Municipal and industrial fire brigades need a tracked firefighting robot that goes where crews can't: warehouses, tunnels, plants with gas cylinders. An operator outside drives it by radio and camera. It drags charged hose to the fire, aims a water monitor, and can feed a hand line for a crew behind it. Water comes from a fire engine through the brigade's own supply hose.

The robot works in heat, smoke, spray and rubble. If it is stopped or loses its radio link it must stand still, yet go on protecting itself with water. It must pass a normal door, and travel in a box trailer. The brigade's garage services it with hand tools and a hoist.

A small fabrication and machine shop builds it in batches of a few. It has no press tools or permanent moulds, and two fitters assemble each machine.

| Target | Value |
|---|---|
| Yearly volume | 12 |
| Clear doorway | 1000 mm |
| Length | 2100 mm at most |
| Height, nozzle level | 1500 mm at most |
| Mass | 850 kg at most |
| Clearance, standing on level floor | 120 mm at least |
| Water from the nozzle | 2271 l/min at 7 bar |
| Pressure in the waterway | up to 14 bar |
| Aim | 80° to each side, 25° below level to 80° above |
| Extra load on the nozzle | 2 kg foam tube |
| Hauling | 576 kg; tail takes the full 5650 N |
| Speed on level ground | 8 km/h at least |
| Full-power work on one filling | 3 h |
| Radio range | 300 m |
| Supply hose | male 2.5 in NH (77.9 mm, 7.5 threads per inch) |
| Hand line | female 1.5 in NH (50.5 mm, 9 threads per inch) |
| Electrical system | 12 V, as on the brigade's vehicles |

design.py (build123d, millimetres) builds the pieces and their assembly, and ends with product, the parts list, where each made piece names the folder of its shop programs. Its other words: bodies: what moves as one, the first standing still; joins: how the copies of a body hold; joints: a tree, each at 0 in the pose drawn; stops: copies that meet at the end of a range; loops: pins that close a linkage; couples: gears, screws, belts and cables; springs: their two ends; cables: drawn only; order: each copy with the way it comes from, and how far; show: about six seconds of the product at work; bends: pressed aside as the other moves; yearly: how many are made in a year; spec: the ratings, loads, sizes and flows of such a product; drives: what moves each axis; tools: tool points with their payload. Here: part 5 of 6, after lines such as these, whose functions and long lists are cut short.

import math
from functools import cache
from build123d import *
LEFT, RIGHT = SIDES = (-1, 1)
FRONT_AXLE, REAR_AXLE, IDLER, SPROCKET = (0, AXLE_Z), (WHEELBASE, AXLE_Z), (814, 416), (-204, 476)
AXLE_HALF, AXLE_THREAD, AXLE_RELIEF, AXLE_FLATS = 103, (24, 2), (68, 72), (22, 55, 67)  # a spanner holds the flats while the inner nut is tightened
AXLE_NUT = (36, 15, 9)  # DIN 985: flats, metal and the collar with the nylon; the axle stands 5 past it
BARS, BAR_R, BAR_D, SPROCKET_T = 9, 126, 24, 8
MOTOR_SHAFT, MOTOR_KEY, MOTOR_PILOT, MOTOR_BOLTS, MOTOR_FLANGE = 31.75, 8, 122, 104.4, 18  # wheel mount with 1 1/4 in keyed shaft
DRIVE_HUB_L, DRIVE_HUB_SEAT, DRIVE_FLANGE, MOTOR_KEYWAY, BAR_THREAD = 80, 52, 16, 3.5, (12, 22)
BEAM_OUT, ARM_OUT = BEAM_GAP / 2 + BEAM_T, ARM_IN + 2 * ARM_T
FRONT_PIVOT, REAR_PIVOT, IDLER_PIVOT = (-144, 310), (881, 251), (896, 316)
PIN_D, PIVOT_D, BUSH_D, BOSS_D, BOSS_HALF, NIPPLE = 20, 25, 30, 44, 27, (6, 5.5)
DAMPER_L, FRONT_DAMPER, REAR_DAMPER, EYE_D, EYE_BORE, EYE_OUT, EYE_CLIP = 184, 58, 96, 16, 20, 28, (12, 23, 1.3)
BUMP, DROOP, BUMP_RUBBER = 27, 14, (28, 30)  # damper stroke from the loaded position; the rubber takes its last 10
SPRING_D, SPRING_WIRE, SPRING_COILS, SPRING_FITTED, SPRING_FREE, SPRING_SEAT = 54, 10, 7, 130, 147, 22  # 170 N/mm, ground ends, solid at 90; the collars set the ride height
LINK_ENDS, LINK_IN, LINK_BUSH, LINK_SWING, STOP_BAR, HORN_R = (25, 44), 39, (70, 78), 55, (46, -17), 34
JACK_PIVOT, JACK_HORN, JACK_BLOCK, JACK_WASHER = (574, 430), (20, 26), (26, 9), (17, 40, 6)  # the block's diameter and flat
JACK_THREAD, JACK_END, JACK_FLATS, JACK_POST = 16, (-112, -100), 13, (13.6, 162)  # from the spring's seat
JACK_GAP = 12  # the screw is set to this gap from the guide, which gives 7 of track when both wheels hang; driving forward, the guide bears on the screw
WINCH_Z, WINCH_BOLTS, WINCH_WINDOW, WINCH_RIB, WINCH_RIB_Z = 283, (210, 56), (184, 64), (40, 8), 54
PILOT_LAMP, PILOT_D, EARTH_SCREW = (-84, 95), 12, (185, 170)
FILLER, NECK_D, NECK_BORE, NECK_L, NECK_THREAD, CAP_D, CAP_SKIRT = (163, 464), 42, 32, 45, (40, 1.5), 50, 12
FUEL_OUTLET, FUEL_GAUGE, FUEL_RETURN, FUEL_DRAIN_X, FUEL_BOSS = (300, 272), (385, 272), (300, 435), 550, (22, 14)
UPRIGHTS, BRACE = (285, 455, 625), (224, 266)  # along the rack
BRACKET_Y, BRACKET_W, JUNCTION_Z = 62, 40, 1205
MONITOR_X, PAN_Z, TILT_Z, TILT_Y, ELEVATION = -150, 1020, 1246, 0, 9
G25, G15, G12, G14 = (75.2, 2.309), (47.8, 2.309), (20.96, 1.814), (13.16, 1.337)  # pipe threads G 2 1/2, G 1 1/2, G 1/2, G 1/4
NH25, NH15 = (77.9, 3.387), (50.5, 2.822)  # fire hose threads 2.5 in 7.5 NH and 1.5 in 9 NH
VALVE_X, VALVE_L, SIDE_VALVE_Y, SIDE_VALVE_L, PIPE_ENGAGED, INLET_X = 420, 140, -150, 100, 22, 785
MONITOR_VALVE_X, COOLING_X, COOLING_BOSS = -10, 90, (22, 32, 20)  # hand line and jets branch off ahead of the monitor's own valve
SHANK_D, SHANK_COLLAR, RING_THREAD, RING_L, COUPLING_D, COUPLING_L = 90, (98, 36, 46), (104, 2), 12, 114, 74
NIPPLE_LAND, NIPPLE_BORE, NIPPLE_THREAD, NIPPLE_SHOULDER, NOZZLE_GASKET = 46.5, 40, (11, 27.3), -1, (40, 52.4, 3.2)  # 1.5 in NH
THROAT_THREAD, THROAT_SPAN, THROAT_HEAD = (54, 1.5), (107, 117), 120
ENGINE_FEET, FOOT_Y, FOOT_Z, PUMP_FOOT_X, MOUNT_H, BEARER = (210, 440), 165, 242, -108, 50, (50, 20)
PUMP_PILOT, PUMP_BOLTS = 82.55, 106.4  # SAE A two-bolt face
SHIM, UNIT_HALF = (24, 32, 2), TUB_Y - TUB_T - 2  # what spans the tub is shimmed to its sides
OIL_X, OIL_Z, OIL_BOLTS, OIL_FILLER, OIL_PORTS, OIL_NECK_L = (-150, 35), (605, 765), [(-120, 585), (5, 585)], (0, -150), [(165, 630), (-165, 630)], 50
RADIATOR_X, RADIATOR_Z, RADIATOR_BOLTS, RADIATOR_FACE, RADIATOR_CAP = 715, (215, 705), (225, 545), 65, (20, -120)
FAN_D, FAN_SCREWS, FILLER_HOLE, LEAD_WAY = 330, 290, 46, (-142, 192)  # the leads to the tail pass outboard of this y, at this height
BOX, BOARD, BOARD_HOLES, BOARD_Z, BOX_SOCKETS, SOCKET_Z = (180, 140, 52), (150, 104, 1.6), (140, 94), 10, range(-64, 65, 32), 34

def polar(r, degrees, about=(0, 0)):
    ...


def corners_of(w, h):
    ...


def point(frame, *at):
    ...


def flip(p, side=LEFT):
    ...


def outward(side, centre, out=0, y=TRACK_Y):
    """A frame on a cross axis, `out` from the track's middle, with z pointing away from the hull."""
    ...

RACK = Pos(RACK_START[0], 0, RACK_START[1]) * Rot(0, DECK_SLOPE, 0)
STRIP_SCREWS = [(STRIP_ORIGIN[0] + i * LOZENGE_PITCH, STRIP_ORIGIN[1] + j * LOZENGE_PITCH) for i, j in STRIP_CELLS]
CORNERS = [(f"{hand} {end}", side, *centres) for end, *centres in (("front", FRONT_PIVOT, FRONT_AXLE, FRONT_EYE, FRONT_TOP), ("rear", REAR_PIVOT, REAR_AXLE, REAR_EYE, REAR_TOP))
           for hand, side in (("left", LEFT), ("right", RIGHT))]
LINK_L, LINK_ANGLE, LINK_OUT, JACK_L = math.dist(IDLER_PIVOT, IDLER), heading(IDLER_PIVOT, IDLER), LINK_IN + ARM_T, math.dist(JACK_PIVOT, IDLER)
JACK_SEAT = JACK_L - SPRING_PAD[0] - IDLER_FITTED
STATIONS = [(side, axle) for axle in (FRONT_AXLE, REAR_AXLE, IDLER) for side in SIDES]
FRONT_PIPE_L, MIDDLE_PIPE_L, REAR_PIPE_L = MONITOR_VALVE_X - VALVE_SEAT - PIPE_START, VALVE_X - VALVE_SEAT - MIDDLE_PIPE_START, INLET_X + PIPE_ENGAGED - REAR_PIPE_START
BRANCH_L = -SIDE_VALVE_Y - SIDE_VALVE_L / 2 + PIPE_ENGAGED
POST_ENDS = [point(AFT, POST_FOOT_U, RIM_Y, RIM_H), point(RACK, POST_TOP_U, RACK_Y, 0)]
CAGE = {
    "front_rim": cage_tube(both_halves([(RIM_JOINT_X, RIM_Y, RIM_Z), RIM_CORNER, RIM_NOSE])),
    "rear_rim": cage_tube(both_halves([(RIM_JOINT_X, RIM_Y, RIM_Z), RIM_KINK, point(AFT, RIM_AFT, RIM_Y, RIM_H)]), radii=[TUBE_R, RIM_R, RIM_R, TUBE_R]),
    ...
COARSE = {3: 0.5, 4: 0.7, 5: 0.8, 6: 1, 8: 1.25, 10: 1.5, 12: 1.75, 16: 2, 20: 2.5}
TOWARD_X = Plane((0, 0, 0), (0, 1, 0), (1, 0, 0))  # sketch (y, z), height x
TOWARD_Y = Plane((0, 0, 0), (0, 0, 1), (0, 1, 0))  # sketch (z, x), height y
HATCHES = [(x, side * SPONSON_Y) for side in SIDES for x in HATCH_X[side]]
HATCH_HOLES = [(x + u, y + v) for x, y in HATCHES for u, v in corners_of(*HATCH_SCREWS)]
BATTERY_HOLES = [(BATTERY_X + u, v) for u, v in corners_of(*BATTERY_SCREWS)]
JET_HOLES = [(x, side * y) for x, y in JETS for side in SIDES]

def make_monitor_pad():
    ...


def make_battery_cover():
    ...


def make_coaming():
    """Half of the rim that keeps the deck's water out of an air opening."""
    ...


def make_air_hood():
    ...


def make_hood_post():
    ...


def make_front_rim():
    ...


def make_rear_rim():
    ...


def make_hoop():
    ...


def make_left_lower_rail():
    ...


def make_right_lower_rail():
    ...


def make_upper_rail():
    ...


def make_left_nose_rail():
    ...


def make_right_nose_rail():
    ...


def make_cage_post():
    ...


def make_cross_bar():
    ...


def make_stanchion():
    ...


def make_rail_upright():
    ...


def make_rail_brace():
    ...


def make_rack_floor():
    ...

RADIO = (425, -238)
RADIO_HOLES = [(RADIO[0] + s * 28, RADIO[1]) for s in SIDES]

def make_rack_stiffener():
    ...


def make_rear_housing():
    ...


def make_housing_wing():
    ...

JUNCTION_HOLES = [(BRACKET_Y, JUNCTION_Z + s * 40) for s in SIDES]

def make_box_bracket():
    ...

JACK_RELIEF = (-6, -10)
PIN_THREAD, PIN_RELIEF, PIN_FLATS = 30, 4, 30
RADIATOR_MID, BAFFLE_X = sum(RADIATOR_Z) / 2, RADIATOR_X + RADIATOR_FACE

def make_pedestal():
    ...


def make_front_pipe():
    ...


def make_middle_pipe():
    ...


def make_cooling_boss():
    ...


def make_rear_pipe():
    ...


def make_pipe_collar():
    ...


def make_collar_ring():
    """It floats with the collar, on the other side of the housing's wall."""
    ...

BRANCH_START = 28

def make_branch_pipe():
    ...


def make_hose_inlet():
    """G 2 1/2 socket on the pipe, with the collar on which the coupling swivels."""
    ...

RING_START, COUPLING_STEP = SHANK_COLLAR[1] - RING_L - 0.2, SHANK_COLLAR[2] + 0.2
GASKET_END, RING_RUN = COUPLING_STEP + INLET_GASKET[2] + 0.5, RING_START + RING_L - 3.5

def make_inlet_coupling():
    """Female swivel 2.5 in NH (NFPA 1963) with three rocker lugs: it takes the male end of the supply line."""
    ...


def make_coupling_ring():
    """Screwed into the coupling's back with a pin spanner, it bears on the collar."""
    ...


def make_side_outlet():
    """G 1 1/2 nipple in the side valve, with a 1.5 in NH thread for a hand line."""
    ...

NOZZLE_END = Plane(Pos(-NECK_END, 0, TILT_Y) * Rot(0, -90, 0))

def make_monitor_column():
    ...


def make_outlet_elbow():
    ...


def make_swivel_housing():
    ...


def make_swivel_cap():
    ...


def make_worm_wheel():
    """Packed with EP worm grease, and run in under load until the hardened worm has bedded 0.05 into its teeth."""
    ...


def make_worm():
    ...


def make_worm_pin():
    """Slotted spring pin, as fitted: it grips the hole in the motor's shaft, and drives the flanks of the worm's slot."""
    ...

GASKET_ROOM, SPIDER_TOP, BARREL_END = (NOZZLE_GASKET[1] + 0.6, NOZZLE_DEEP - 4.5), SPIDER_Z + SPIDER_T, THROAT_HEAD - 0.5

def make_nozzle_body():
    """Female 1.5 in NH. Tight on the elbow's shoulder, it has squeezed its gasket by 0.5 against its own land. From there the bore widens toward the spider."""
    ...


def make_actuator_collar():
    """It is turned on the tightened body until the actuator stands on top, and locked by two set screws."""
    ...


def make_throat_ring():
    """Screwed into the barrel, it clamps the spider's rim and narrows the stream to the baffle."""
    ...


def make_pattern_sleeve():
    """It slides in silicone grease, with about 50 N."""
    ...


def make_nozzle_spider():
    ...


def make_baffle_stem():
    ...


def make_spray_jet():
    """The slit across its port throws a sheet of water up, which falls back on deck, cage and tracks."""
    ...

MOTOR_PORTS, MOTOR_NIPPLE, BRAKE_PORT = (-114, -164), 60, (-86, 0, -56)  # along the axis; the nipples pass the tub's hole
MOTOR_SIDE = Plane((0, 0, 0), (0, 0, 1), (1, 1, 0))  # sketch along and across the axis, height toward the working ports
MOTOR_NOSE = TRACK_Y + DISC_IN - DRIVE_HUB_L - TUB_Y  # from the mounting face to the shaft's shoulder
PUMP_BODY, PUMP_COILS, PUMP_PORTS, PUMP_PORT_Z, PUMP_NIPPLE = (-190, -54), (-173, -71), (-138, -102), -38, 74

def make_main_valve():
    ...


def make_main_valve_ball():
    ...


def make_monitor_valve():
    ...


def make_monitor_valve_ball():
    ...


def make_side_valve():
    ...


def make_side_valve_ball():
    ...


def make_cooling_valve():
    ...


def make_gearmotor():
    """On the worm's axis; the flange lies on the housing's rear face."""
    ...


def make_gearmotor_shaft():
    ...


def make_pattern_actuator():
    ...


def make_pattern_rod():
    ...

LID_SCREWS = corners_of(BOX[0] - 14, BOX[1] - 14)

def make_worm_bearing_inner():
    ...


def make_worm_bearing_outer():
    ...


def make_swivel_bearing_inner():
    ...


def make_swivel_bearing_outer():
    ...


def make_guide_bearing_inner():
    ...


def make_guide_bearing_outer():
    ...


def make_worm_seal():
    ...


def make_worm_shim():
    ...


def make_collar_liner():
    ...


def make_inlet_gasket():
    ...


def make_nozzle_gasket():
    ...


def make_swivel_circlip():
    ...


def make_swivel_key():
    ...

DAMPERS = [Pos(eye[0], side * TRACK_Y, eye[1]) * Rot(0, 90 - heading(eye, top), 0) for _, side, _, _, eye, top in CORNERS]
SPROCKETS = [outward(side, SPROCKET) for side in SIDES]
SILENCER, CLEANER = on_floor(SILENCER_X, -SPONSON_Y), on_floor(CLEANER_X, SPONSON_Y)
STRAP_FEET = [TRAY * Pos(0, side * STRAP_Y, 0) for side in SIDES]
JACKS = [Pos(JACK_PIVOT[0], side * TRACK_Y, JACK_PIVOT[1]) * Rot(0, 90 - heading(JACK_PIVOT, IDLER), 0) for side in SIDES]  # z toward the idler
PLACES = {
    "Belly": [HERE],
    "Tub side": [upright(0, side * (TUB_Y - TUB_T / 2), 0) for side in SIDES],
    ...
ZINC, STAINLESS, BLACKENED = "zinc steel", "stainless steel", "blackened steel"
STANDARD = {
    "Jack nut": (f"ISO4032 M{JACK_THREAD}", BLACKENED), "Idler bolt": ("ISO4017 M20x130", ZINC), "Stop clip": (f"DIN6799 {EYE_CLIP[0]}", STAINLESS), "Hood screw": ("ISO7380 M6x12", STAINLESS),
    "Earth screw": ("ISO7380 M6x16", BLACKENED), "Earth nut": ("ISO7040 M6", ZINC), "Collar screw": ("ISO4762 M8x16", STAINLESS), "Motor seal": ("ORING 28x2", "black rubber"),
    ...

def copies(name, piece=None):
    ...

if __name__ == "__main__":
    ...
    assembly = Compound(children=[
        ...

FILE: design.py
        *copies("Battery cover", make_battery_cover()),  # Battery cover
        *copies("Hatch screw"),  # Hatch screw
        *copies("Coaming", make_coaming()),  # Coaming
        *copies("Hood post", make_hood_post()),  # Hood post
        *copies("Air hood", make_air_hood()),  # Air hood
        *copies("Hood screw"),  # Hood screw
        *copies("Monitor pad", make_monitor_pad()),  # Monitor pad
        *copies("Front rim", make_front_rim()),  # Front rim
        *copies("Rear rim", make_rear_rim()),  # Rear rim
        *copies("Hoop", make_hoop()),  # Hoop
        *copies("Left lower rail", make_left_lower_rail()),  # Left lower rail
        *copies("Right lower rail", make_right_lower_rail()),  # Right lower rail
        *copies("Upper rail", make_upper_rail()),  # Upper rail
        *copies("Left nose rail", make_left_nose_rail()),  # Left nose rail
        *copies("Right nose rail", make_right_nose_rail()),  # Right nose rail
        *copies("Cage post", make_cage_post()),  # Cage post
        *copies("Cross bar", make_cross_bar()),  # Cross bar
        *copies("Stanchion", make_stanchion()),  # Stanchion
        *copies("Rail upright", make_rail_upright()),  # Rail upright
        *copies("Rail brace", make_rail_brace()),  # Rail brace
        *copies("Rack floor", make_rack_floor()),  # Rack floor
        *copies("Rack stiffener", make_rack_stiffener()),  # Rack stiffener
        *copies("Rear housing", make_rear_housing()),  # Rear housing
        *copies("Housing wing", make_housing_wing()),  # Housing wing
        *copies("Box bracket", make_box_bracket()),  # Box bracket
        *copies("Pedestal", make_pedestal()),  # Pedestal
        *copies("Pedestal bolt"),  # Pedestal bolt
        *copies("Front pipe", make_front_pipe()),  # Front pipe
        *copies("Monitor valve", make_monitor_valve()),  # Monitor valve
        *copies("Monitor valve ball", make_monitor_valve_ball()),  # Monitor valve ball
        *copies("Middle pipe", make_middle_pipe()),  # Middle pipe
        *copies("Cooling boss", make_cooling_boss()),  # Cooling boss
        *copies("Branch pipe", make_branch_pipe()),  # Branch pipe
        *copies("Rear pipe", make_rear_pipe()),  # Rear pipe
        *copies("Pipe collar", make_pipe_collar()),  # Pipe collar
        *copies("Collar liner", make_collar_liner()),  # Collar liner
        *copies("Collar ring", make_collar_ring()),  # Collar ring
        *copies("Collar screw"),  # Collar screw
        *copies("Hose inlet", make_hose_inlet()),  # Hose inlet
        *copies("Inlet coupling", make_inlet_coupling()),  # Inlet coupling
        *copies("Coupling ring", make_coupling_ring()),  # Coupling ring
        *copies("Inlet gasket", make_inlet_gasket()),  # Inlet gasket
        *copies("Main valve", make_main_valve()),  # Main valve
        *copies("Main valve ball", make_main_valve_ball()),  # Main valve ball
        *copies("Side valve", make_side_valve()),  # Side valve
        *copies("Side valve ball", make_side_valve_ball()),  # Side valve ball
        *copies("Side outlet", make_side_outlet()),  # Side outlet
        *copies("Cooling valve", make_cooling_valve()),  # Cooling valve
        *copies("Spray jet", make_spray_jet()),  # Spray jet
        *copies("Swivel housing", make_swivel_housing()),  # Swivel housing
        *copies("Swivel cap", make_swivel_cap()),  # Swivel cap
        *copies("Swivel bearing outer", make_swivel_bearing_outer()),  # Swivel bearing outer
        *copies("Swivel bearing inner", make_swivel_bearing_inner()),  # Swivel bearing inner
        *copies("Guide bearing outer", make_guide_bearing_outer()),  # Guide bearing outer
        *copies("Guide bearing inner", make_guide_bearing_inner()),  # Guide bearing inner
        *copies("Swivel seal"),  # Swivel seal
        *copies("Worm wheel", make_worm_wheel()),  # Worm wheel
        *copies("Swivel key", make_swivel_key()),  # Swivel key
        *copies("Swivel circlip", make_swivel_circlip()),  # Swivel circlip
        *copies("Worm", make_worm()),  # Worm
        *copies("Worm pin", make_worm_pin()),  # Worm pin
        *copies("Worm bearing outer", make_worm_bearing_outer()),  # Worm bearing outer
        *copies("Worm bearing inner", make_worm_bearing_inner()),  # Worm bearing inner
        *copies("Worm seal", make_worm_seal()),  # Worm seal
        *copies("Worm shim", make_worm_shim()),  # Worm shim
        *copies("Motor seal"),  # Motor seal
        *copies("Gearmotor", make_gearmotor()),  # Gearmotor
        *copies("Gearmotor shaft", make_gearmotor_shaft()),  # Gearmotor shaft
        *copies("Gearmotor screw"),  # Gearmotor screw
        *copies("Pan bolt"),  # Pan bolt
        *copies("Tilt screw"),  # Tilt screw
        *copies("Tilt nut"),  # Tilt nut
        *copies("Monitor column", make_monitor_column()),  # Monitor column
        *copies("Outlet elbow", make_outlet_elbow()),  # Outlet elbow
        *copies("Nozzle body", make_nozzle_body()),  # Nozzle body
        *copies("Nozzle gasket", make_nozzle_gasket()),  # Nozzle gasket
        *copies("Sleeve seal"),  # Sleeve seal
        *copies("Nozzle screw"),  # Nozzle screw
        *copies("Actuator collar", make_actuator_collar()),  # Actuator collar
        *copies("Throat ring", make_throat_ring()),  # Throat ring
        *copies("Nozzle spider", make_nozzle_spider()),  # Nozzle spider
        *copies("Baffle stem", make_baffle_stem()),  # Baffle stem
        *copies("Baffle nut"),  # Baffle nut
        *copies("Pattern sleeve", make_pattern_sleeve()),  # Pattern sleeve
        *copies("Pattern actuator", make_pattern_actuator()),  # Pattern actuator
        *copies("Pattern rod", make_pattern_rod()),  # Pattern rod
        *copies("Actuator screw"),  # Actuator screw
        *copies("Sleeve screw"),  # Sleeve screw
    ])


# ======================================================================== the product

YELLOW, MAROON, RED, BLACK, BRIGHT = "#f0c814 paint", "#7a1c1c paint", "#d42a20 paint", "#202024 paint", "aluminium"
STEEL, S355, SHEET_ALU, ALU, SS = "mild steel S235", "structural steel S355", "aluminium 5052-H32", "aluminium 6061-T6", "stainless steel 304"
CAGE_NAMES = [name.replace("_", " ").capitalize() for name in CAGE]


def thread(male, size, a, b):
    d, pitch = size if isinstance(size, tuple) else (size, COARSE[size])
    return {"male": male, "d": d, "pitch": pitch, "from": list(a), "to": list(b)}


def axial(male, size, z0, z1):
    return thread(male, size, (0, 0, z0), (0, 0, z1))


def tapped(d, spots, z0, z1, plane=Plane.XY):
    return [thread(False, d, plane.from_local_coords((x, y, z0)), plane.from_local_coords((x, y, z1))) for x, y in spots]


def nipple(plane, spot, tip):
    return thread(True, G12, *[plane.from_local_coords((*spot, z)) for z in (tip, tip - math.copysign(12, tip))])


def made(material, finish, *names, **more):
    return {name: {"folder": name.lower().replace(" ", "_"), "material": material, "finish": finish, **more} for name in names}


def bought(name, what, material, finish, grams, threads=None, **more):
    return {name: {"bought": what, "material": material, "finish": finish, "grams": grams, **({"threads": threads} if threads else {}), **more}}


def valve_threads(size, length):
    return [thread(False, size, (s * length / 2, 0, 0), (s * (length / 2 - PIPE_ENGAGED), 0, 0)) for s in SIDES]


WHEEL_MOTOR = "orbital wheel motor 200 cm3, 200 bar, with spring-applied brake, shaft 31.75 keyed"
DAMPER = "coil-over damper, 198 between eyes, stroke 41, eyes 20, threaded steel body, bump rubber"
THRUST_BEARING = "angular contact ball bearing 7001, 12 x 28 x 8, 25 degrees, 2.4 kN axial"
GEARMOTOR = "planetary gear motor 42 mm IP67, 12 V 5.5 A, 145 rpm, 3 N m, multi-turn absolute encoder on two wires"
ACTUATOR = "electric linear actuator IP67, 12 V 0.6 A, 200 N, 4 mm/s, stroke 15, end switches"
WINCH_UNIT = "electric winch with 12 V 1 kW gear motor, 1130 kg, brake and 15 m rope"
MAIN_COCK, SIDE_COCK = "fire service ball valve 2 1/2 in with lever, G2 1/2 sockets, 25 bar", "fire service ball valve 1 1/2 in with lever, G1 1/2 sockets, 25 bar"
MOTOR_COCK = "ball valve 2 1/2 in, G2 1/2 sockets, 25 bar, with gear motor actuator IP67, 12 V 2 A, 50 N m, 8 s, end switches and hand override"
ENCLOSURE, PANEL_THREAD = "die-cast enclosure IP67 180 x 140 x 56 with lid seal", [axial(True, (22, 1.5), 0, -16)]
PIECES = {
    **made(STEEL, YELLOW, "Tail plate", "Tail panel", "Cheek cup", "Beam ledge", "Battery cover", "Coaming", "Air hood", "Hood post",
           "Winch rib", "Left sponson", "Right sponson", "Nose facet", "Cheek", "Tail cheek", "Deck tab", "Keel tube", "Engine bearer", "Pump pad",
           "Left guard", "Right guard", "Battery tray", "Deck", "Monitor pad", "Hatch cover", "Rack floor", "Rack stiffener", "Rear housing", "Housing wing", "Box bracket", *CAGE_NAMES),
    **made(S355, YELLOW, "Belly", "Tub side", "Cross tube", "Tie tube", "Front beam", "Rear beam", "Pivot boss", "Front arm", "Idler link"),
    **made(S355, BLACK, "Rear arm", "Wheel hub"),
    **made(S355, MAROON, "Front spring lever", "Rear spring lever", "Idler arm", "Spring pad", "Wear rail", "Sprocket disc", "Sprocket ring"),
    **made(STEEL, MAROON, "Tank inner wall", "Tank outer wall", "Tank band", "Tank bottom", "Fuel spigot", "Guard post"),
    **made(STEEL, MAROON, "Filler neck", threads=[axial(True, NECK_THREAD, NECK_L, NECK_L - CAP_SKIRT - 2)]),
    **made(STEEL, MAROON, "Fuel boss", threads=[axial(False, G14, FUEL_BOSS[1], 0)]),
    **made(STEEL, ZINC, "Battery strap", "Shim", "Collar ring"),
    **made("foam", "black rubber", "Hatch gasket", "Battery gasket", "Battery pad"),
    **made("steel C45", ZINC, "Link spacer"),
    **made("steel C45", ZINC, "Jack block", threads=[axial(False, JACK_THREAD, -JACK_BLOCK[1], JACK_BLOCK[0] / 2)]),
    **made("stainless steel 303", STAINLESS, "Jack screw", threads=[axial(True, JACK_THREAD, JACK_END[0], JACK_RELIEF[1])]),
    **made(ALU, "#2a2a30 paint", "Left tread strip", "Right tread strip"),
    **made(ALU, "#34343a paint", "Road wheel", "Idler wheel"),
    **made("phosphor bronze", "bronze", "Pivot bush", "Upper damper bush", "Lower damper bush", "Worm wheel", "Link bush", "Spring guide"),
    **made("alloy steel 42CrMo4", MAROON, "Pivot pin", threads=[axial(True, 20, 0.5 - ARM_OUT - PIN_RELIEF, 0.5 - ARM_OUT - PIN_THREAD)]),
    **made("alloy steel 42CrMo4", ZINC, "Axle", threads=[axial(True, AXLE_THREAD, s * AXLE_RELIEF[1], s * AXLE_HALF) for s in SIDES]),
    **made("steel C45", BLACKENED, "Sprocket bar"),
    **made("alloy steel 42CrMo4", ZINC, "Drive hub", "Upper damper pin", "Lower damper pin", "Stop bar"),
    **made("alloy steel 42CrMo4", "steel", "Pivot sleeve"),
    **made("spring steel", BLACK, "Coil spring", "Idler spring"),
    **made(SHEET_ALU, BRIGHT, "Oil tank trough", "Oil tank hood", "Air baffle"),
    **made(ALU, BRIGHT, "Oil spigot", "Pattern sleeve", "Actuator collar", "Pipe collar"),
    **made(ALU, BRIGHT, "Oil neck", threads=[axial(True, NECK_THREAD, OIL_NECK_L, OIL_NECK_L - CAP_SKIRT - 2)]),
    **made(ALU, BRIGHT, "Nozzle body", threads=[axial(False, NH15, NIPPLE_THREAD[0], GASKET_ROOM[1]), axial(False, THROAT_THREAD, BARREL_END, THROAT_SPAN[0] - 1)]),
    **made(ALU, BRIGHT, "Throat ring", threads=[axial(True, THROAT_THREAD, *THROAT_SPAN)]),
    **made(ALU, RED, "Pedestal", "Swivel housing", "Swivel cap"),
    **made(ALU, BRIGHT, "Front pipe", threads=[axial(True, G25, FRONT_PIPE_L, FRONT_PIPE_L - 26)]),
    **made(ALU, BRIGHT, "Middle pipe", threads=[axial(True, G25, 0, 26), axial(True, G25, MIDDLE_PIPE_L, MIDDLE_PIPE_L - 26)]),
    **made(ALU, BRIGHT, "Rear pipe", threads=[axial(True, G25, 0, 26), axial(True, G25, REAR_PIPE_L, REAR_PIPE_L - 26)]),
    **made(ALU, BRIGHT, "Cooling boss", threads=[axial(False, G14, COOLING_BOSS[2], 0)]),
    **made(ALU, BRIGHT, "Branch pipe", threads=[axial(True, G15, BRANCH_L - BRANCH_START, BRANCH_L - BRANCH_START - 26)]),
    **made(ALU, BRIGHT, "Hose inlet", threads=[axial(False, G25, 0, 26)]),
    **made(ALU, BRIGHT, "Inlet coupling", threads=[axial(False, NH25, COUPLING_L, GASKET_END), axial(False, RING_THREAD, RING_START, RING_RUN)]),
    **made("brass C360", "brass", "Coupling ring", threads=[axial(True, RING_THREAD, RING_START + RING_L, RING_START)]),
    **made(ALU, BRIGHT, "Side outlet", threads=[axial(True, G15, 0, 18), axial(True, NH15, 82, 61)]),
    **made("aluminium A356", RED, "Monitor column"),
    **made("aluminium A356", RED, "Outlet elbow", threads=[thread(True, NH15, *[NOZZLE_END.from_local_coords((0, 0, z)) for z in NIPPLE_THREAD[::-1]])]),
    **made("stainless steel 303", STAINLESS, "Baffle stem"),
    **made("stainless steel 420", STAINLESS, "Worm", "Seal sleeve"),
    **made(SS, STAINLESS, "Nozzle spider", "Heat shield"),
    **made("brass C360", "brass", "Spray jet"),
    **made("FR4", "green plastic", "Control board"),
    **{name: {"bought": size, "finish": finish} for name, (size, finish) in STANDARD.items()},
    **{f"Wheel bearing {ring}": {"bought": "BEARING 6205"} for ring in ("inner", "outer")},
    **bought("Hub seal", "rotary shaft seal 35 x 52 x 7, type AS, nbr", "rubber NBR", "black rubber", 18),
    **bought("Worm seal", "rotary shaft seal 12 x 22 x 4, type AS, nbr, stainless spring", "rubber NBR", "black rubber", 3),
    **bought("Worm shim", "shim rings DIN 988 20 x 28, chosen in steps of 0.05 from 0.5 to 1.5", "spring steel", "steel", 2.4),
    **bought("Jack washer", "heavy washer DIN 7349 17 x 40 x 6", STEEL, BLACKENED, 48),

    **bought("Collar liner", "rubber hose 75 x 84, cut 24 long", "rubber EPDM", "black rubber", 31),
    **bought("Hose end", "hydraulic hose end DN12, 90 degrees, with swivel nut G1/2 and crimped ferrule, 275 bar", STEEL, ZINC, 190, [axial(False, G12, -11, 0)]),
    **bought("Worm bearing inner", THRUST_BEARING, "bearing steel 100Cr6", "steel", 7), **bought("Worm bearing outer", THRUST_BEARING, "bearing steel 100Cr6", "steel", 14),
    **bought("Inlet gasket", "swivel gasket for 2.5 in NH, 65 x 81 x 4.8", "rubber NBR", "black rubber", 11),
    **bought("Nozzle gasket", "swivel gasket for 1.5 in NH, 40 x 52.4 x 3.2", "rubber NBR", "black rubber", 4),
    **bought("Swivel bearing inner", "sealed stainless ball bearing 6913, 65 x 90 x 13", SS, STAINLESS, 80),
    **bought("Swivel bearing outer", "sealed stainless ball bearing 6913, 65 x 90 x 13", SS, STAINLESS, 130),
    **bought("Guide bearing inner", "sealed stainless ball bearing 6813, 65 x 85 x 10", SS, STAINLESS, 50),
    **bought("Guide bearing outer", "sealed stainless ball bearing 6813, 65 x 85 x 10", SS, STAINLESS, 80),
    **bought("Hub circlip", "internal circlip DIN 472 for a 52 bore", "spring steel", BLACKENED, 9, flexible=True),
    **bought("Grease nipple", "straight cone-head grease nipple M6 x 1", STEEL, ZINC, 3, [axial(True, NIPPLE[0], 0, -NIPPLE[1])]),
    **bought("Weld nut", "hexagon weld nut with flange ISO 21670 M6", STEEL, YELLOW, 6, [axial(False, 6, 0, 7)]),
    **bought("Swivel circlip", "shaft circlip DIN 471 65 x 2.5", "stainless spring steel 301", STAINLESS, 18, flexible=True),
    **bought("Swivel key", "parallel key DIN 6885 A 5 x 5 x 16", SS, STAINLESS, 3),
    **bought("Axle nut", "nylon-insert lock nut DIN 985 M24 x 2, 24 high", STEEL, ZINC, 90, [axial(False, AXLE_THREAD, 0, sum(AXLE_NUT[1:]))]),
    **bought("Hub washer", "heavy washer 13 x 44 x 4", STEEL, ZINC, 43),
    **bought("Track", "rubber track belt 225 x 100.5 x 37, steel cords, one row of drive lugs", "rubber NR", "#2c2c2e rubber", 40000),
    **bought("Wheel motor", WHEEL_MOTOR, "cast iron", BLACK, 18500,
             [*tapped(12, corners_of(MOTOR_BOLTS, MOTOR_BOLTS), 0, MOTOR_FLANGE), *[nipple(MOTOR_SIDE, (z, 0), MOTOR_NIPPLE) for z in MOTOR_PORTS]]),
    **bought("Wheel motor shaft", WHEEL_MOTOR, "alloy steel 42CrMo4", "steel", 2500, [axial(False, 12, MOTOR_NOSE + DRIVE_HUB_SEAT - 1, MOTOR_NOSE + DRIVE_HUB_SEAT - 29)]),
    **bought("Engine", "diesel engine 0.9 l, 3 cylinders, water-cooled, 18.6 kW at 3600 rpm, with 12 V starter, 60 A alternator, stop solenoid, 3 A throttle actuator, speed pick-up, senders, "
             "fuel filter with water trap and SAE A pump drive", "cast iron", "#50555c paint", 94000,
             tapped(10, [(s * PUMP_BOLTS / 2, 0) for s in SIDES], 0, 22, TOWARD_X)),
    **bought("Pump", "tandem axial piston pump 2 x 11 cm3, closed loop, 12 V proportional coils, charge pump, filter and brake valve, SAE A", "cast iron", BLACK, 21000,
             [nipple(TOWARD_Y, (PUMP_PORT_Z, x), s * PUMP_NIPPLE) for x in PUMP_PORTS for s in SIDES]),
    **bought("Engine mount", "rubber buffer mount 50 x 50 M10, stud 15 and tapped hole", "rubber NR", "black rubber", 190, [axial(True, 10, 0, -15), axial(False, 10, MOUNT_H, MOUNT_H - 15)]),
    **bought("Radiator", "radiator with oil cooler and fan shroud, 25 kW, core 330 x 430", SHEET_ALU, BRIGHT, 9500,
             [*[t for s in SIDES for t in tapped(8, [(z, 0) for z in RADIATOR_BOLTS], s * UNIT_HALF, s * (UNIT_HALF - 16), TOWARD_Y)],
              *tapped(6, [(y, RADIATOR_MID + z) for y, z in corners_of(FAN_SCREWS, FAN_SCREWS)], RADIATOR_FACE, RADIATOR_FACE - 14, TOWARD_X)]),
    **bought("Cooling fan", "brushless axial fan 330 mm, 12 V 400 W, 0.6 m3/s at 230 Pa, IP68", "PA6-GF30", "black plastic", 2700),
    **bought("Silencer", "exhaust silencer with spark arrester and insulating jacket, 38 mm pipes", SS, BLACK, 3100),
    **bought("Worm pin", "slotted spring pin ISO 8752 3 x 12, heavy duty, 6.32 kN", "spring steel", "oiled spring steel", 0.4, flexible=True),
    **bought("Exhaust bellows", "exhaust bellows for 38 mm pipe, 200 free, 30 folds, wall 0.3", SS, STAINLESS, 190, flexible=True),
    **bought("Exhaust clamp", "band clamp for 39 mm exhaust pipe", SS, STAINLESS, 18),
    **bought("Air cleaner", "dry air cleaner 4 in, 40 mm pipes", "PP", "black plastic", 800),
    **bought("Filler cap", "screw filler cap M40 x 1.5 with gasket and roll-over vent valve", ALU, "#8a8a8e paint", 45, [axial(False, NECK_THREAD, -CAP_SKIRT, 0)]),
    **bought("Fuel valve", "solenoid shut-off valve for diesel G1/4, shut without current, 12 V 8 W, 8 mm spigot", "brass CW617N", "black plastic", 250, [axial(True, G14, 0, -10)]),
    **bought("Fuel sender", "hydrostatic level sender G1/4, 0 to 25 mbar, 12 V, signal 0.5 to 4.5 V", SS, STAINLESS, 60, [axial(True, G14, 0, -10)]),
    **bought("Fuel plug", "screw plug DIN908 G1/4, steel, hexagon socket 6", STEEL, ZINC, 16, [axial(True, G14, 0, -12)]),
    **bought("Bump rubber", DAMPER, "rubber NR", "black rubber", 15),
    **bought("Damper body", DAMPER, "steel C45", BLACK, 420, [axial(True, (32, 1.5), SPRING_SEAT + SPRING_FITTED + 8, SPRING_FITTED)]), **bought("Damper rod", DAMPER, "steel C45", BLACK, 260),
    **bought("Spring collar", "spring collar M32 x 1.5 for a coil-over damper", ALU, BLACK, 24, [axial(False, (32, 1.5), 0, 6)]),
    **bought("Winch", WINCH_UNIT, "aluminium A380", BLACK, 6500, tapped(10, corners_of(*WINCH_BOLTS), 0, 18)), **bought("Winch drum", WINCH_UNIT, STEEL, "steel", 3200),
    **bought("Fairlead", "roller fairlead for 5 mm rope", STEEL, BLACKENED, 2400),
    **bought("Winch hook", "winch hook with rope stopper, 1130 kg", "alloy steel 42CrMo4", ZINC, 220),
    **bought("Main valve", MAIN_COCK, "brass CW617N", "brass", 2700, valve_threads(G25, VALVE_L)), **bought("Main valve ball", MAIN_COCK, "brass CW617N", RED, 1100),
    **bought("Monitor valve", MOTOR_COCK, "brass CW617N", BLACK, 4100, valve_threads(G25, VALVE_L)), **bought("Monitor valve ball", MOTOR_COCK, "brass CW617N", "brass", 900),
    **bought("Side valve", SIDE_COCK, "brass CW617N", "brass", 850, valve_threads(G15, SIDE_VALVE_L)), **bought("Side valve ball", SIDE_COCK, "brass CW617N", RED, 350),
    **bought("Cooling valve", "solenoid valve G1/4 with strainer, open without current, 12 V 8 W, four 6 mm outlets", "brass CW617N", "black plastic", 260, [axial(True, G14, 0, -10)]),
    **bought("Gearmotor", GEARMOTOR, ALU, RED, 520), **bought("Gearmotor shaft", GEARMOTOR, SS, STAINLESS, 17),
    **bought("Pattern actuator", ACTUATOR, ALU, BRIGHT, 90), **bought("Pattern rod", ACTUATOR, SS, STAINLESS, 36),
    **bought("Battery", "lead-acid AGM battery 12 V 60 Ah, 242 x 175 x 190", "PP", "black plastic", 17500),
    **bought("Fuse box", "sealed fuse and relay box 12 V with 200 A main contactor and winch relays", "PA6-GF30 V0", "black plastic", 900),
    **bought("Controller box", ENCLOSURE, "aluminium A380", "grey paint", 620,
             [*tapped(4, LID_SCREWS, BOX[2], BOX[2] - 12), *tapped(3, corners_of(*BOARD_HOLES), BOARD_Z, 2), *tapped((20, 1.5), [(SOCKET_Z, x) for x in BOX_SOCKETS], -BOX[1] / 2, 4 - BOX[1] / 2, TOWARD_Y)]),
    **bought("Controller lid", ENCLOSURE, "aluminium A380", "grey paint", 260),
    **bought("Loom socket", "keyed circular panel socket M23 IP67 with pigtail, thread M20 x 1.5", "zinc", "nickel", 45, [axial(True, (20, 1.5), 0, -8), axial(True, (23, 1), 20, 9)]),
    **bought("Loom plug", "keyed circular cable plug M23 IP67", "zinc", "nickel", 80, [axial(False, (23, 1), 10, 20)]),
    **bought("Pilot lamp", "LED pilot lamp 12 mm, 12 V 20 mA, IP67", "PA6", "black plastic", 6, [axial(True, (PILOT_D, 1), 0, -14)]),
    **bought("Lamp nut", "panel nut M12 x 1", "PA6", "black plastic", 1, [axial(False, (PILOT_D, 1), 0, 3)]),
    **bought("Gland nut", "gland locknut M16 x 1.5", "PA6", "black plastic", 2, [axial(False, (16, 1.5), 0, 4)]),
    **bought("Panel nut", "panel nut M22 x 1.5", "PA6", "black plastic", 4, [axial(False, (22, 1.5), 0, 5)]),
    **bought("Stop button", "emergency stop button 22 mm, 40 mm head, twist release, 2 NC, IP67", "PA6", "red plastic", 60, PANEL_THREAD),
    **bought("Start button", "push button 22 mm, 1 NO, IP67", "PA6", "black plastic", 35, PANEL_THREAD),
    **bought("Key switch", "key switch 22 mm, 2 positions, 1 NO, IP67", "zinc", BLACKENED, 70, PANEL_THREAD),
    **bought("Hour meter", "hour and volt meter 12 V, IP67, stud M22", "PC", "grey plastic", 90, PANEL_THREAD),
    **bought("Ground lamp", "LED light bar 12 V 18 W, blue-white, IP68", ALU, "#cfe4ff plastic", 420),
    **bought("Camera", "driving camera 12 V 3 W, IP68", ALU, BLACK, 280),
    **bought("Radio aerial", "whip aerial 900 MHz, stud M6, side lead", "TPU", "black plastic", 45, [axial(True, 6, 0, -14)]),
    **bought("Video aerial", "whip aerial 2.4 GHz, stud M6, side lead", "TPU", "black plastic", 40, [axial(True, 6, 0, -14)]),
    **bought("Radio", "radio receiver with safety stop contact and video transmitter, 12 V 6 W, 400 m, IP67", ALU, "#3a3a3c paint", 380, tapped(5, [(u - RADIO[0], 0) for u, _ in RADIO_HOLES], 0, -11)),
    **bought("Junction box", "junction box IP67 100 x 128 x 52 with terminals and glands", "PC", "white plastic", 330, tapped(5, [(0, z - JUNCTION_Z) for _, z in JUNCTION_HOLES], 0, 10)),
}


def nth(name, *numbers):
    return [f"{name}-{n}" for n in numbers]


def every(*names):
    return [copy for name in names for copy in nth(name, *range(1, len(PLACES[name]) + 1))]


def share(k, of, *names):
    """The copies that belong to the k-th of several like units."""
    return [copy for name in names for copy in every(name)[len(PLACES[name]) * k // of:len(PLACES[name]) * (k + 1) // of]]


def place_of(copy):
    name, number = copy.rsplit("-", 1)
    return PLACES[name][int(number) - 1]


def xyz(v):
    return [round(c, 4) + 0.0 for c in Vector(v)]


def axis_of(frame):
    return xyz(point(frame, 0, 0, 1) - frame.position)


def put(which, way=None, travel=60, **more):
    step = {"put": [which] if isinstance(which, str) else which, **more}
    return step if way is None else {**step, "from": xyz(Vector(way).normalized()), "travel": travel}


def fit(which, travel=40, *further):
    """Each copy comes in along its own axis, after any further moves; copies that point the same way share a step."""
    ways = {}
    for copy in which:
        ways.setdefault(tuple(axis_of(place_of(copy))), []).append(copy)
    return [put(some, path=[xyz(Vector(way) * travel), *map(xyz, further)]) if further else put(some, way, travel) for way, some in ways.items()]


def group(name, *steps):
    return {"group": name, "steps": list(steps)}


def joined(how, these, those):
    return [[a, b, how] for a in these for b in those]


def in_pairs(how, these, those):
    return [[a, b, how] for a, b in zip(these, those)]


def hinge(name, on, moves, frame, way=None, **more):
    return {"name": name, "type": "hinge", "on": on, "moves": moves, "at": xyz(frame.position), "axis": xyz(way) if way else axis_of(frame), **more}


def arm_angle(pivot, eye, top, length):
    """How far an arm has swung toward the top of its strut when this has that length."""
    reach, lever = math.dist(pivot, top), math.dist(pivot, eye)
    opening = lambda l: math.degrees(math.acos((lever ** 2 + reach ** 2 - l ** 2) / (2 * lever * reach)))
    return round(opening(math.dist(eye, top)) - opening(length), 2)


UP, DOWN, FORE, REAR, TO_LEFT, TO_RIGHT = (0, 0, 1), (0, 0, -1), (-1, 0, 0), (1, 0, 0), (0, -1, 0), (0, 1, 0)
HANDS, HOOK_TURN, JACK_WAY = ("left", "right"), 220, Vector(axis_of(JACKS[0]))
STATION_NAMES = [f"{name} wheel" for name, *_ in CORNERS] + [f"{hand} idler" for hand in HANDS]
ARM_PLATES, LEVERS, DISCS = every("Front arm", "Rear arm"), every("Front spring lever", "Rear spring lever"), every("Road wheel", "Idler wheel")
STRIP_NUTS, STRAP_NUTS, HATCH_NUTS = every("Weld nut")[:2 * len(STRIP_SCREWS)], every("Weld nut")[2 * len(STRIP_SCREWS):][:len(STRAP_FEET)], every("Weld nut")[-len(HATCH_HOLES + BATTERY_HOLES):]
BODIES, JOINTS, JOINS, LOOPS, STOPS, SPRINGS, COUPLES, BENDS = {"hull": []}, [], [], [], [], [], [], []
ORDER = []

# ---- The hull is welded first, with its cross tubes and side frames (MAG).
hull = [put("Belly-1"), put(every("Engine bearer", "Pump pad"), UP), put(every("Tub side"), UP, 650), put(every("Winch rib"), REAR), put("Tail plate-1", REAR, 200), put(every("Cross tube", "Tie tube"), TO_LEFT, 750),
        put(every("Keel tube"), FORE, 100), *fit(["Tail panel-1"], 100)]
JOINS += joined("weld", ["Belly-1"], every("Engine bearer", "Pump pad", "Tub side", "Tail plate", "Keel tube", "Nose facet")) + joined("weld", every("Tub side"), every("Tail plate", "Tail panel", "Cross tube", "Tie tube"))
JOINS += joined("weld", every("Winch rib"), every("Tail plate", "Tub side")) + [["Tail plate-1", "Tail panel-1", "weld"]]
for k, side in enumerate(SIDES):
    out, wall, sponson_copy = (0, side, 0), f"Tub side-{k + 1}", f"{HANDS[k].capitalize()} sponson-1"
    front, rear, bosses = share(k, 2, "Front beam"), share(k, 2, "Rear beam"), nth("Pivot boss", k + 1, k + 3, k + 5)
    nuts = STRIP_NUTS[k * len(STRIP_SCREWS):(k + 1) * len(STRIP_SCREWS)]
    hull += [put([front[0], rear[0]], out, 80), put(bosses, out, 80), put([front[1], rear[1]], out, 80), put(f"Beam ledge-{k + 1}", out),
             put(f"Nose facet-{k + 1}", (-1, side, 0), 100), put(sponson_copy, out, 250), put(share(k, 2, "Deck tab"), UP), *fit(nuts, 20, (0, -side * 90, 0), (0, 0, 150)),
             put(f"Cheek-{k + 1}", (-1, side * 0.7, 0), 100), *fit([f"Cheek cup-{k + 1}"]), put(f"Tail cheek-{k + 1}", (1, side, -0.5), 100)]
    JOINS += joined("weld", front, ["Cross tube-1", "Tie tube-1", bosses[0]]) + joined("weld", rear, ["Cross tube-2", "Cross tube-3", *bosses[1:]])
    JOINS += [[rear[1], f"Beam ledge-{k + 1}", "weld"], [f"Cheek-{k + 1}", f"Cheek cup-{k + 1}", "weld"]]
    JOINS += joined("weld", [sponson_copy], [wall, f"Cheek-{k + 1}", f"Tail cheek-{k + 1}", *share(k, 2, "Deck tab"), *nuts]) + [[wall, f"Nose facet-{k + 1}", "weld"], ["Tail panel-1", f"Tail cheek-{k + 1}", "weld"]]
ORDER += [*hull, *fit(every("Pivot bush")), *fit(every("Pivot sleeve"), 70), *fit(every("Grease nipple"), 25)]
JOINS += in_pairs("press", every("Pivot bush"), [boss for boss in every("Pivot boss") for _ in SIDES])

# ---- What stands in the hull, starting at the tail.
ORDER += [put(["Winch-1", "Winch drum-1"], path=[[-60, 0, 0], [0, 0, 120], [-180, 0, 0], [0, 0, 500]]), put("Fairlead-1", REAR), *fit(every("Winch bolt")), put("Winch hook-1", REAR),
          *fit(every("Stop button", "Start button", "Key switch", "Hour meter", "Pilot lamp", "Earth screw"), 60), *fit(every("Panel nut", "Lamp nut", "Earth nut"), 50, (-150, 0, 0), (0, 0, 300))]
for k, side in enumerate(SIDES):
    out, tank = (0, side, 0), dict(zip(("inner", "band", "bottom", "outer", "spigot", "neck", "rail"), share(k, 2, "Tank inner wall", "Tank band", "Tank bottom", "Tank outer wall", "Fuel spigot", "Filler neck", "Wear rail")))
    *ports, drain = share(k, 2, "Fuel boss")
    ORDER += [put(f"Jack block-{k + 1}", out, 80), *fit([f"Jack screw-{k + 1}"], 170, (0, side * 200, 0)), put(f"Jack washer-{k + 1}", -JACK_WAY, 90), put(f"Jack nut-{k + 1}", -JACK_WAY, 90),
              group(f"{HANDS[k]} tank", put(tank["inner"]), put([tank["spigot"], *ports], (0, -side, 0)), put(tank["band"], out), put(tank["bottom"], out), put(drain, DOWN), put(tank["outer"], out),
                    put(share(k, 2, "Guard post"), out), *fit([tank["neck"]]), put(tank["rail"], UP), put(f"Fuel plug-{k + 1}", DOWN)),
              put(f"@{HANDS[k]} tank", out, 220), *fit(share(k, 2, "Tank screw")), *fit(share(k, 2, "Tank nut"), 20), *fit([f"Fuel valve-{k + 1}", ("Fuel sender-1", "Fuel plug-3")[k]], 20, (0, -side * 20, 0), (0, 0, 560)), *fit([f"Filler cap-{k + 1}"], 20),
              put(share(k, 2, "Wheel motor", "Wheel motor shaft"), out, 400), *fit(share(k, 2, "Motor bolt"), 209, (150, 0, 0), (0, 0, 450))]
    JOINS += joined("weld", [tank["inner"], tank["outer"]], [tank["band"], tank["bottom"]]) + joined("weld", [tank["outer"]], [tank["neck"], *share(k, 2, "Guard post")])
    JOINS += joined("weld", [tank["band"]], [tank["bottom"], tank["rail"]]) + joined("weld", [tank["inner"]], [tank["spigot"], *ports]) + [[tank["bottom"], drain, "weld"]]
OIL_SHIMS, TRAY_SHIMS, RADIATOR_SHIMS = (nth("Shim", k + 1, k + 7, k + 2, k + 8) for k in (0, 2, 4))
ORDER += [put("Ground lamp-1", TO_LEFT, 260), *fit(every("Lamp screw")), put(every("Engine mount"), UP, 620),
          put("Pump-1", path=[[0, 0, 2], [420, 0, 0], [0, 0, 560]]), put("Engine-1", path=[[30, 0, 0], [0, 0, 620]]), *fit(every("Pump bolt"), 32), *fit(every("Mount screw")), *fit(every("Hose end")[::2], 14, (0, 0, 300)), *fit(every("Hose end")[1::2], 30, (-15, 0, 30), (0, 0, 500)),
          group("cooler", put("Radiator-1"), put("Air baffle-1", REAR), put("Cooling fan-1", REAR), *fit(every("Fan screw"))), put("@cooler", path=[[0, 0, 2], [15, 0, 0], [0, 0, 620]]),
          put(RADIATOR_SHIMS[:2], UP, 600), put(RADIATOR_SHIMS[2:], UP, 280), *fit(every("Radiator screw"), 25),
          group("tray", put("Battery tray-1"), *fit(STRAP_NUTS)), put("@tray", UP, 220), put(TRAY_SHIMS, UP, 200), *fit(nth("Side screw", 3, 4, 7, 8), 30), *fit(nth("Side nut", 3, 4, 7, 8), 20, (0, 0, 200)),
          group("oil tank", put("Oil tank trough-1"), put("Oil tank hood-1", UP, 200), put("Oil neck-1", UP), *fit(every("Oil spigot"))), put("@oil tank", UP, 240), put(OIL_SHIMS, UP, 240),
          *fit(nth("Side screw", 1, 2, 5, 6), 30), *fit(nth("Side nut", 1, 2, 5, 6), 20, (210, 0, 0), (0, 0, 250)),
          group("controller", put("Controller box-1"), *fit(every("Loom socket")), put("Control board-1", UP), *fit(every("Board screw"), 60), put("Controller lid-1", UP), *fit(every("Lid screw"))),
          *[put(unit, path=[[0, 0, 22], [0, -side * 60, 30], [0, 0, 200]]) for unit, side in (("@controller", RIGHT), ("Air cleaner-1", RIGHT), ("Fuse box-1", LEFT))], *fit(every("Loom plug"), 20),
          put("Silencer-1", path=[[0, 8, 0], [0, 0, 22], [0, 20, 60], [0, 0, 200]]), *fit(["Heat shield-1"], 10, (0, 32, 0), xyz(Vector(axis_of(SILENCER)) * 180)), *fit(every("Floor screw")), *fit(every("Floor nut"), 20),
          *fit(["Exhaust clamp-1"], 28, (0, 0, 160)), *fit(["Exhaust clamp-2"], -28, (0, 0, 160)), put("Exhaust bellows-1", UP, 120)]
JOINS += joined("weld", ["Oil tank hood-1"], ["Oil tank trough-1", "Oil neck-1"]) + joined("weld", ["Oil tank trough-1"], every("Oil spigot")) + joined("weld", ["Battery tray-1"], STRAP_NUTS)
JOINS += joined("clamp", ["Exhaust bellows-1"], every("Exhaust clamp", "Engine", "Silencer"))


# ---- Wheel stations: a live axle in two greased bearings behind lip seals, with a disc clamped on each end.
def axle_steps(k):
    (side, _), rings = STATIONS[k], list(zip(share(k, 6, "Wheel bearing outer"), share(k, 6, "Wheel bearing inner")))
    return [*fit(share(k, 6, "Hub circlip")), put(f"Axle-{k + 1}", (0, side, 0), 160), put(list(rings[0]), (0, -side, 0), 80), put(list(rings[1]), (0, side, 0), 80), *fit(share(k, 6, "Hub seal"), 60)]


def clip_on(copy, travel):
    return put(copy, point(place_of(copy), -1, 0, 0) - place_of(copy).position, travel)


def disc_steps(k, which):
    return [step for copy in (f"Seal sleeve-{2 * k + which + 1}", DISCS[2 * k + which], f"Axle washer-{2 * k + which + 1}", f"Axle nut-{2 * k + which + 1}") for step in fit([copy], 60)]


IN_HUB, ON_PIVOT = ("Wheel bearing outer", "Hub circlip", "Hub seal"), ("Pivot sleeve", "Pivot washer", "Pivot nut")
for k, (name, (side, axle)) in enumerate(zip(STATION_NAMES, STATIONS)):
    BODIES[name] = share(k, 6, "Axle", "Wheel bearing inner", "Seal sleeve", "Axle washer", "Axle nut") + DISCS[2 * k:2 * k + 2]
    JOINS += joined("press", [f"Wheel hub-{k + 1}"], share(k, 6, "Wheel bearing outer", "Hub seal")) + joined("press", [f"Axle-{k + 1}"], share(k, 6, "Wheel bearing inner"))
    COUPLES.append({"follows": name, "drive": f"{HANDS[k % 2]} track", "between": [DISCS[2 * k + 1], f"Sprocket disc-{k % 2 + 1}"], "belt": f"Track-{k % 2 + 1}"})
for k, (name, side, pivot, axle, eye, top) in enumerate(CORNERS):
    out, inward, n = (0, side, 0), (0, -side, 0), k + 1
    arm, plates, levers, hub = f"{name} arm", ARM_PLATES[2 * k:2 * k + 2], LEVERS[2 * k:2 * k + 2], f"Wheel hub-{n}"
    BODIES[arm] = [*plates, *levers, hub, *share(k, 6, *IN_HUB, *ON_PIVOT), *share(k, 4, "Pivot pin", "Lower damper pin", "Lower damper clip")]
    BODIES[f"{name} damper"], BODIES[f"{name} rod"] = share(k, 4, "Damper body", "Spring collar", "Upper damper bush"), share(k, 4, "Damper rod", "Bump rubber", "Lower damper bush")
    swing = [arm_angle(pivot, eye, top, DAMPER_L + DROOP), arm_angle(pivot, eye, top, DAMPER_L - BUMP)]
    JOINTS += [hinge(arm, "hull", arm, outward(side, pivot), TO_LEFT, range=swing), hinge(STATION_NAMES[k], arm, STATION_NAMES[k], outward(side, axle), TO_LEFT),
               hinge(f"{name} damper", "hull", f"{name} damper", outward(side, top), TO_LEFT),
               {"name": f"{name} stroke", "type": "slide", "on": f"{name} damper", "moves": f"{name} rod", "at": xyz(DAMPERS[k].position), "axis": axis_of(DAMPERS[k]), "range": [-DROOP, BUMP]}]
    LOOPS.append({"between": [f"{name} rod", arm], "at": xyz(DAMPERS[k].position), "axis": list(TO_LEFT)})
    STOPS += [{"joint": arm, "at": angle, "between": [f"Damper rod-{n}", f"Damper body-{n}"]} for angle in swing]
    SPRINGS.append({"copy": f"Coil spring-{n}", "from": [f"{name} rod", xyz(point(DAMPERS[k], 0, 0, SPRING_SEAT))], "to": [f"{name} damper", xyz(point(DAMPERS[k], 0, 0, SPRING_SEAT + SPRING_FITTED))]})
    BENDS.append([f"Bump rubber-{n}", f"Damper body-{n}"])
    JOINS += joined("weld", [hub], plates) + in_pairs("weld", plates, levers) + in_pairs("press", share(k, 4, "Damper body", "Damper rod"), share(k, 4, "Upper damper bush", "Lower damper bush"))
    fork = [group(arm, put(hub), put(plates[0], inward), put(plates[1], out), put(levers[0], inward), put(levers[1], out), *axle_steps(k), *disc_steps(k, 0)),
            put(f"@{arm}", (0.3, 0, -1), 260), put(f"Pivot pin-{n}", out, 140), *fit([f"Pivot washer-{n}"], 35), *fit([f"Pivot nut-{n}"], 30)]
    strut = [group(f"{name} strut", put(share(k, 4, "Damper body", "Damper rod", "Bump rubber")), *fit([f"Coil spring-{n}"], 190), *fit([f"Spring collar-{n}"], 50), put(share(k, 4, "Upper damper bush", "Lower damper bush"), out)),
             put(f"@{name} strut", -Vector(axis_of(DAMPERS[k])), 260), put(f"Upper damper pin-{n}", out, 80), clip_on(f"Upper damper clip-{n}", 300 if k < 2 else 150)]
    ORDER += [*(strut + fork if k < 2 else fork + strut), put(f"Lower damper pin-{n}", out, 110), clip_on(f"Lower damper clip-{n}", 25)]

# ---- Idlers, sprockets, tracks and guards.
LINK_RANGE = [-arm_angle(IDLER_PIVOT, IDLER, JACK_PIVOT, JACK_L - JACK_GAP), LINK_SWING]
JACK_RANGE = [-JACK_GAP, round(math.dist(JACK_PIVOT, polar(LINK_L, LINK_ANGLE - LINK_SWING, IDLER_PIVOT)) - JACK_L, 2)]
for k, side in enumerate(SIDES):
    out, inward, away, hand, n = (0, side, 0), (0, -side, 0), (0, side * 300, 0), HANDS[k], k + 1
    bolts, plates, hub, links, bushes = share(k, 2, "Bar bolt"), share(k, 2, "Idler arm"), f"Wheel hub-{n + 4}", share(k, 2, "Idler link"), share(k, 2, "Link bush")
    arm, rocker, jack, pad, guide = f"{hand} idler arm", f"{hand} idler links", f"{hand} jack", f"Spring pad-{n}", f"Spring guide-{n}"
    BODIES[f"{hand} sprocket"] = share(k, 2, "Wheel motor shaft", "Drive hub", "Hub washer", "Hub screw", "Sprocket disc", "Sprocket ring", "Sprocket bar", "Bar bolt", "Wheel stud", "Wheel washer", "Wheel nut")
    BODIES[rocker] = [*links, *bushes, *share(k, 2, "Link spacer", "Stop bar", "Stop clip", "Idler bolt"), *share(k + 4, 6, *ON_PIVOT)]
    BODIES[arm], BODIES[jack] = [*plates, hub, pad, guide, *share(k + 4, 6, *IN_HUB)], share(k, 2, "Jack block", "Jack screw", "Jack washer", "Jack nut")
    JOINTS += [hinge(f"{hand} track", "hull", f"{hand} sprocket", SPROCKETS[k], TO_LEFT), hinge(rocker, "hull", rocker, outward(side, IDLER_PIVOT), TO_RIGHT, range=LINK_RANGE),
               hinge(jack, "hull", jack, JACKS[k], TO_LEFT), {"name": arm, "type": "slide", "on": jack, "moves": arm, "at": xyz(place_of(guide).position), "axis": xyz(JACK_WAY), "range": JACK_RANGE},
               hinge(f"{hand} idler", arm, f"{hand} idler", outward(side, IDLER), TO_LEFT)]
    LOOPS.append({"between": [arm, rocker], "at": xyz(outward(side, IDLER).position), "axis": list(TO_LEFT)})
    STOPS += [{"joint": rocker, "at": angle, "between": pair} for angle, pair in zip(LINK_RANGE, ([guide, f"Jack screw-{n}"], [f"Stop bar-{n}", f"Rear beam-{2 * n}"]))]
    SPRINGS.append({"copy": f"Idler spring-{n}", "from": [jack, xyz(point(JACKS[k], 0, 0, JACK_SEAT))], "to": [arm, xyz(place_of(pad).position)]})
    JOINS += joined("weld", plates, [hub, pad]) + in_pairs("press", links, bushes) + [[pad, guide, "press"]]
    ORDER += [group(arm, put(hub), put(plates[0], inward), put(pad, out), put(plates[1], out), put(guide, -JACK_WAY), put(f"Idler spring-{n}", -JACK_WAY, 230),
                    *[step for plate, bush, way in zip(links, bushes, (inward, out)) for step in (group(plate, put(plate), put(bush, -Vector(way))), put(f"@{plate}", way))], *axle_steps(k + 4), *disc_steps(k + 4, 0)),
              put(f"@{arm}", path=[xyz(JACK_WAY * 260), xyz(away)]), put(share(k, 2, "Link spacer"), path=[[80, 0, 115], xyz(away)]), put(f"Idler bolt-{n}", out, 160),
              *[step for name in ("washer", "nut") for step in fit([f"Pivot {name}-{n + 4}"], 40, (100, 0, 100), away)], put(f"Stop bar-{n}", out, 120), clip_on(f"Stop clip-{n}", 150),
              put(f"Drive hub-{n}", out, 90), *fit(share(k, 2, "Hub washer")), *fit(share(k, 2, "Hub screw"), 60), *fit(share(k, 2, "Wheel stud")),
              group(f"{hand} cage", put(f"Sprocket ring-{n}"), put(share(k, 2, "Sprocket bar"), out), *fit(bolts[:BARS]), put(f"Sprocket disc-{n}", out), *fit(bolts[BARS:]), put(f"Track-{n}", in_place="wound")),
              put(f"@{hand} cage", out, 260), *fit(share(k, 2, "Wheel washer")), *fit(share(k, 2, "Wheel nut")), *[step for station in (k, k + 2, k + 4) for step in disc_steps(station, 1)],
              put(f"{hand.capitalize()} guard-1", out), *fit(share(k, 2, "Guard screw")), put(f"{hand.capitalize()} tread strip-1", out), *fit(share(k, 2, "Strip screw"))]

# ---- Deck and cage: one weldment (TIG), screwed to the hull. The valves are screwed to their pipes at the bench, where they can turn all round, and go onto the deck as one.
waterway = [group("waterway", put("Pedestal-1"), put("Front pipe-1", REAR), put(every("Monitor valve", "Monitor valve ball"), REAR),
                  group("manifold", put("Middle pipe-1"), put("Branch pipe-1", TO_LEFT), put("Cooling boss-1", DOWN), put(every("Side valve", "Side valve ball"), TO_LEFT), put("Cooling valve-1", DOWN)),
                  put("@manifold", REAR), put(every("Main valve", "Main valve ball"), REAR)),
            put("@waterway", path=[[0, 0, 25], [-130, 0, 0], [0, 0, 30], [-280, 0, 0], [0, 0, 130], [-120, 0, 0], [0, 0, 400]]), *fit(every("Pedestal bolt"), 30)]
RAILS, (*SIDE_UPRIGHTS, TAIL_UPRIGHT) = every("Left lower rail", "Right lower rail"), every("Rail upright")
rack = [put(RAILS[1]), put(every("Cross bar"), TO_LEFT), put(RAILS[0], TO_LEFT), put("Rack floor-1", DOWN), put("Rack stiffener-1", DOWN), put("Stanchion-1", DOWN),
        *[put(f"Cage post-{k + 1}", flip(POST_ENDS[0] - POST_ENDS[1], side)) for k, side in enumerate(SIDES)], *fit(every("Rail upright", "Rail brace")), put("Upper rail-1", axis_of(RACK))]
ORDER += [group("top", put("Deck-1"), put("Monitor pad-1", DOWN), *fit(HATCH_NUTS), *[step for copy in every("Coaming") for step in fit([copy])], *fit(every("Hood post")),
                put("Front rim-1", UP), put("Rear rim-1", UP), put("Rear housing-1", UP), put(every("Housing wing"), UP), put("Hoop-1", UP),
                *[put(f"{HANDS[k].capitalize()} nose rail-1", (-0.18, -side * 0.66, 0.71), 120) for k, side in enumerate(SIDES)],
                group("rack", *rack), put("@rack", path=[[18, 0, 0], [20, 0, 120], [0, 0, 400]]), put("Box bracket-1", REAR, 70),
                *fit(nth("Gland", 1), 15, (-60, 0, 60), (0, 380, 0)), *fit(nth("Gland", 2, 3), 12, (0, 0, 60), (0, 320, 0)), *fit(every("Gland nut")), *waterway, put("Camera-1", UP), *fit(every("Camera screw", "Radio aerial", "Video aerial"), 20),
                *[step for jet, (x, y) in zip(every("Spray jet"), JET_HOLES) for step in fit([jet], 20, (MONITOR_X - x, -y / 2, 0), (0, 0, 250))], *fit(every("Deck nut")),
                put("Radio-1", DOWN), put("Junction box-1", REAR), *fit(every("Box screw"), 15)),
          put("@top", UP, 100), *fit(every("Deck screw", "Pad screw"), 27),
          *fit(["Filler cap-3"], 20, (50, 0, 40), (0, -340, 0)), put("Battery-1", UP, 330), group("strap", put("Battery strap-1"), put("Battery pad-1", DOWN)), put("@strap", UP, 330), *fit(every("Strap screw"), 220),
          *[step for k, (_, y) in enumerate(HATCHES) for step in (group(f"hatch {k + 1}", put(f"Hatch cover-{k + 1}"), put(f"Hatch gasket-{k + 1}", DOWN)),
                                                                  put(f"@hatch {k + 1}", path=[[0, 0, 5], [30, 0, 38], [0, math.copysign(260, y), 0]]))],
          group("battery hatch", put("Battery cover-1"), put("Battery gasket-1", DOWN)), put("@battery hatch", UP, 60),
          *fit(every("Hatch screw")[:8] + every("Hatch screw")[12:], 20), *fit(every("Hatch screw")[8:12], 20, (30, 0, 30), (0, 300, 0))]
JOINS += in_pairs("glue", every("Hatch cover", "Battery cover", "Battery strap"), every("Hatch gasket", "Battery gasket", "Battery pad")) + joined("weld", ["Deck-1"], every("Coaming", "Hood post"))
JOINS += joined("weld", ["Deck-1"], every("Monitor pad", "Front rim", "Rear rim", "Rear housing", "Stanchion") + HATCH_NUTS) + joined("weld", ["Front rim-1"], every("Rear rim", "Hoop", "Left nose rail", "Right nose rail"))
JOINS += joined("weld", ["Hoop-1"], every("Left nose rail", "Right nose rail", "Upper rail", "Box bracket") + RAILS) + joined("weld", RAILS, [*every("Cross bar", "Rack floor"), TAIL_UPRIGHT])
JOINS += joined("weld", ["Upper rail-1"], every("Rail upright", "Rail brace")) + joined("weld", ["Rack floor-1"], every("Rack stiffener", "Rear housing"))
JOINS += joined("weld", every("Housing wing"), every("Rear housing", "Deck"))
JOINS += joined("weld", ["Cross bar-1"], every("Stanchion", "Box bracket")) + joined("weld", ["Rear rim-1"], every("Cage post")) + [[*RAILS, "weld"]]
JOINS += [join for k in (0, 1) for join in joined("weld", [RAILS[k]], [f"Cage post-{k + 1}", f"Rail brace-{k + 1}", *SIDE_UPRIGHTS[k * len(UPRIGHTS):(k + 1) * len(UPRIGHTS)]])]
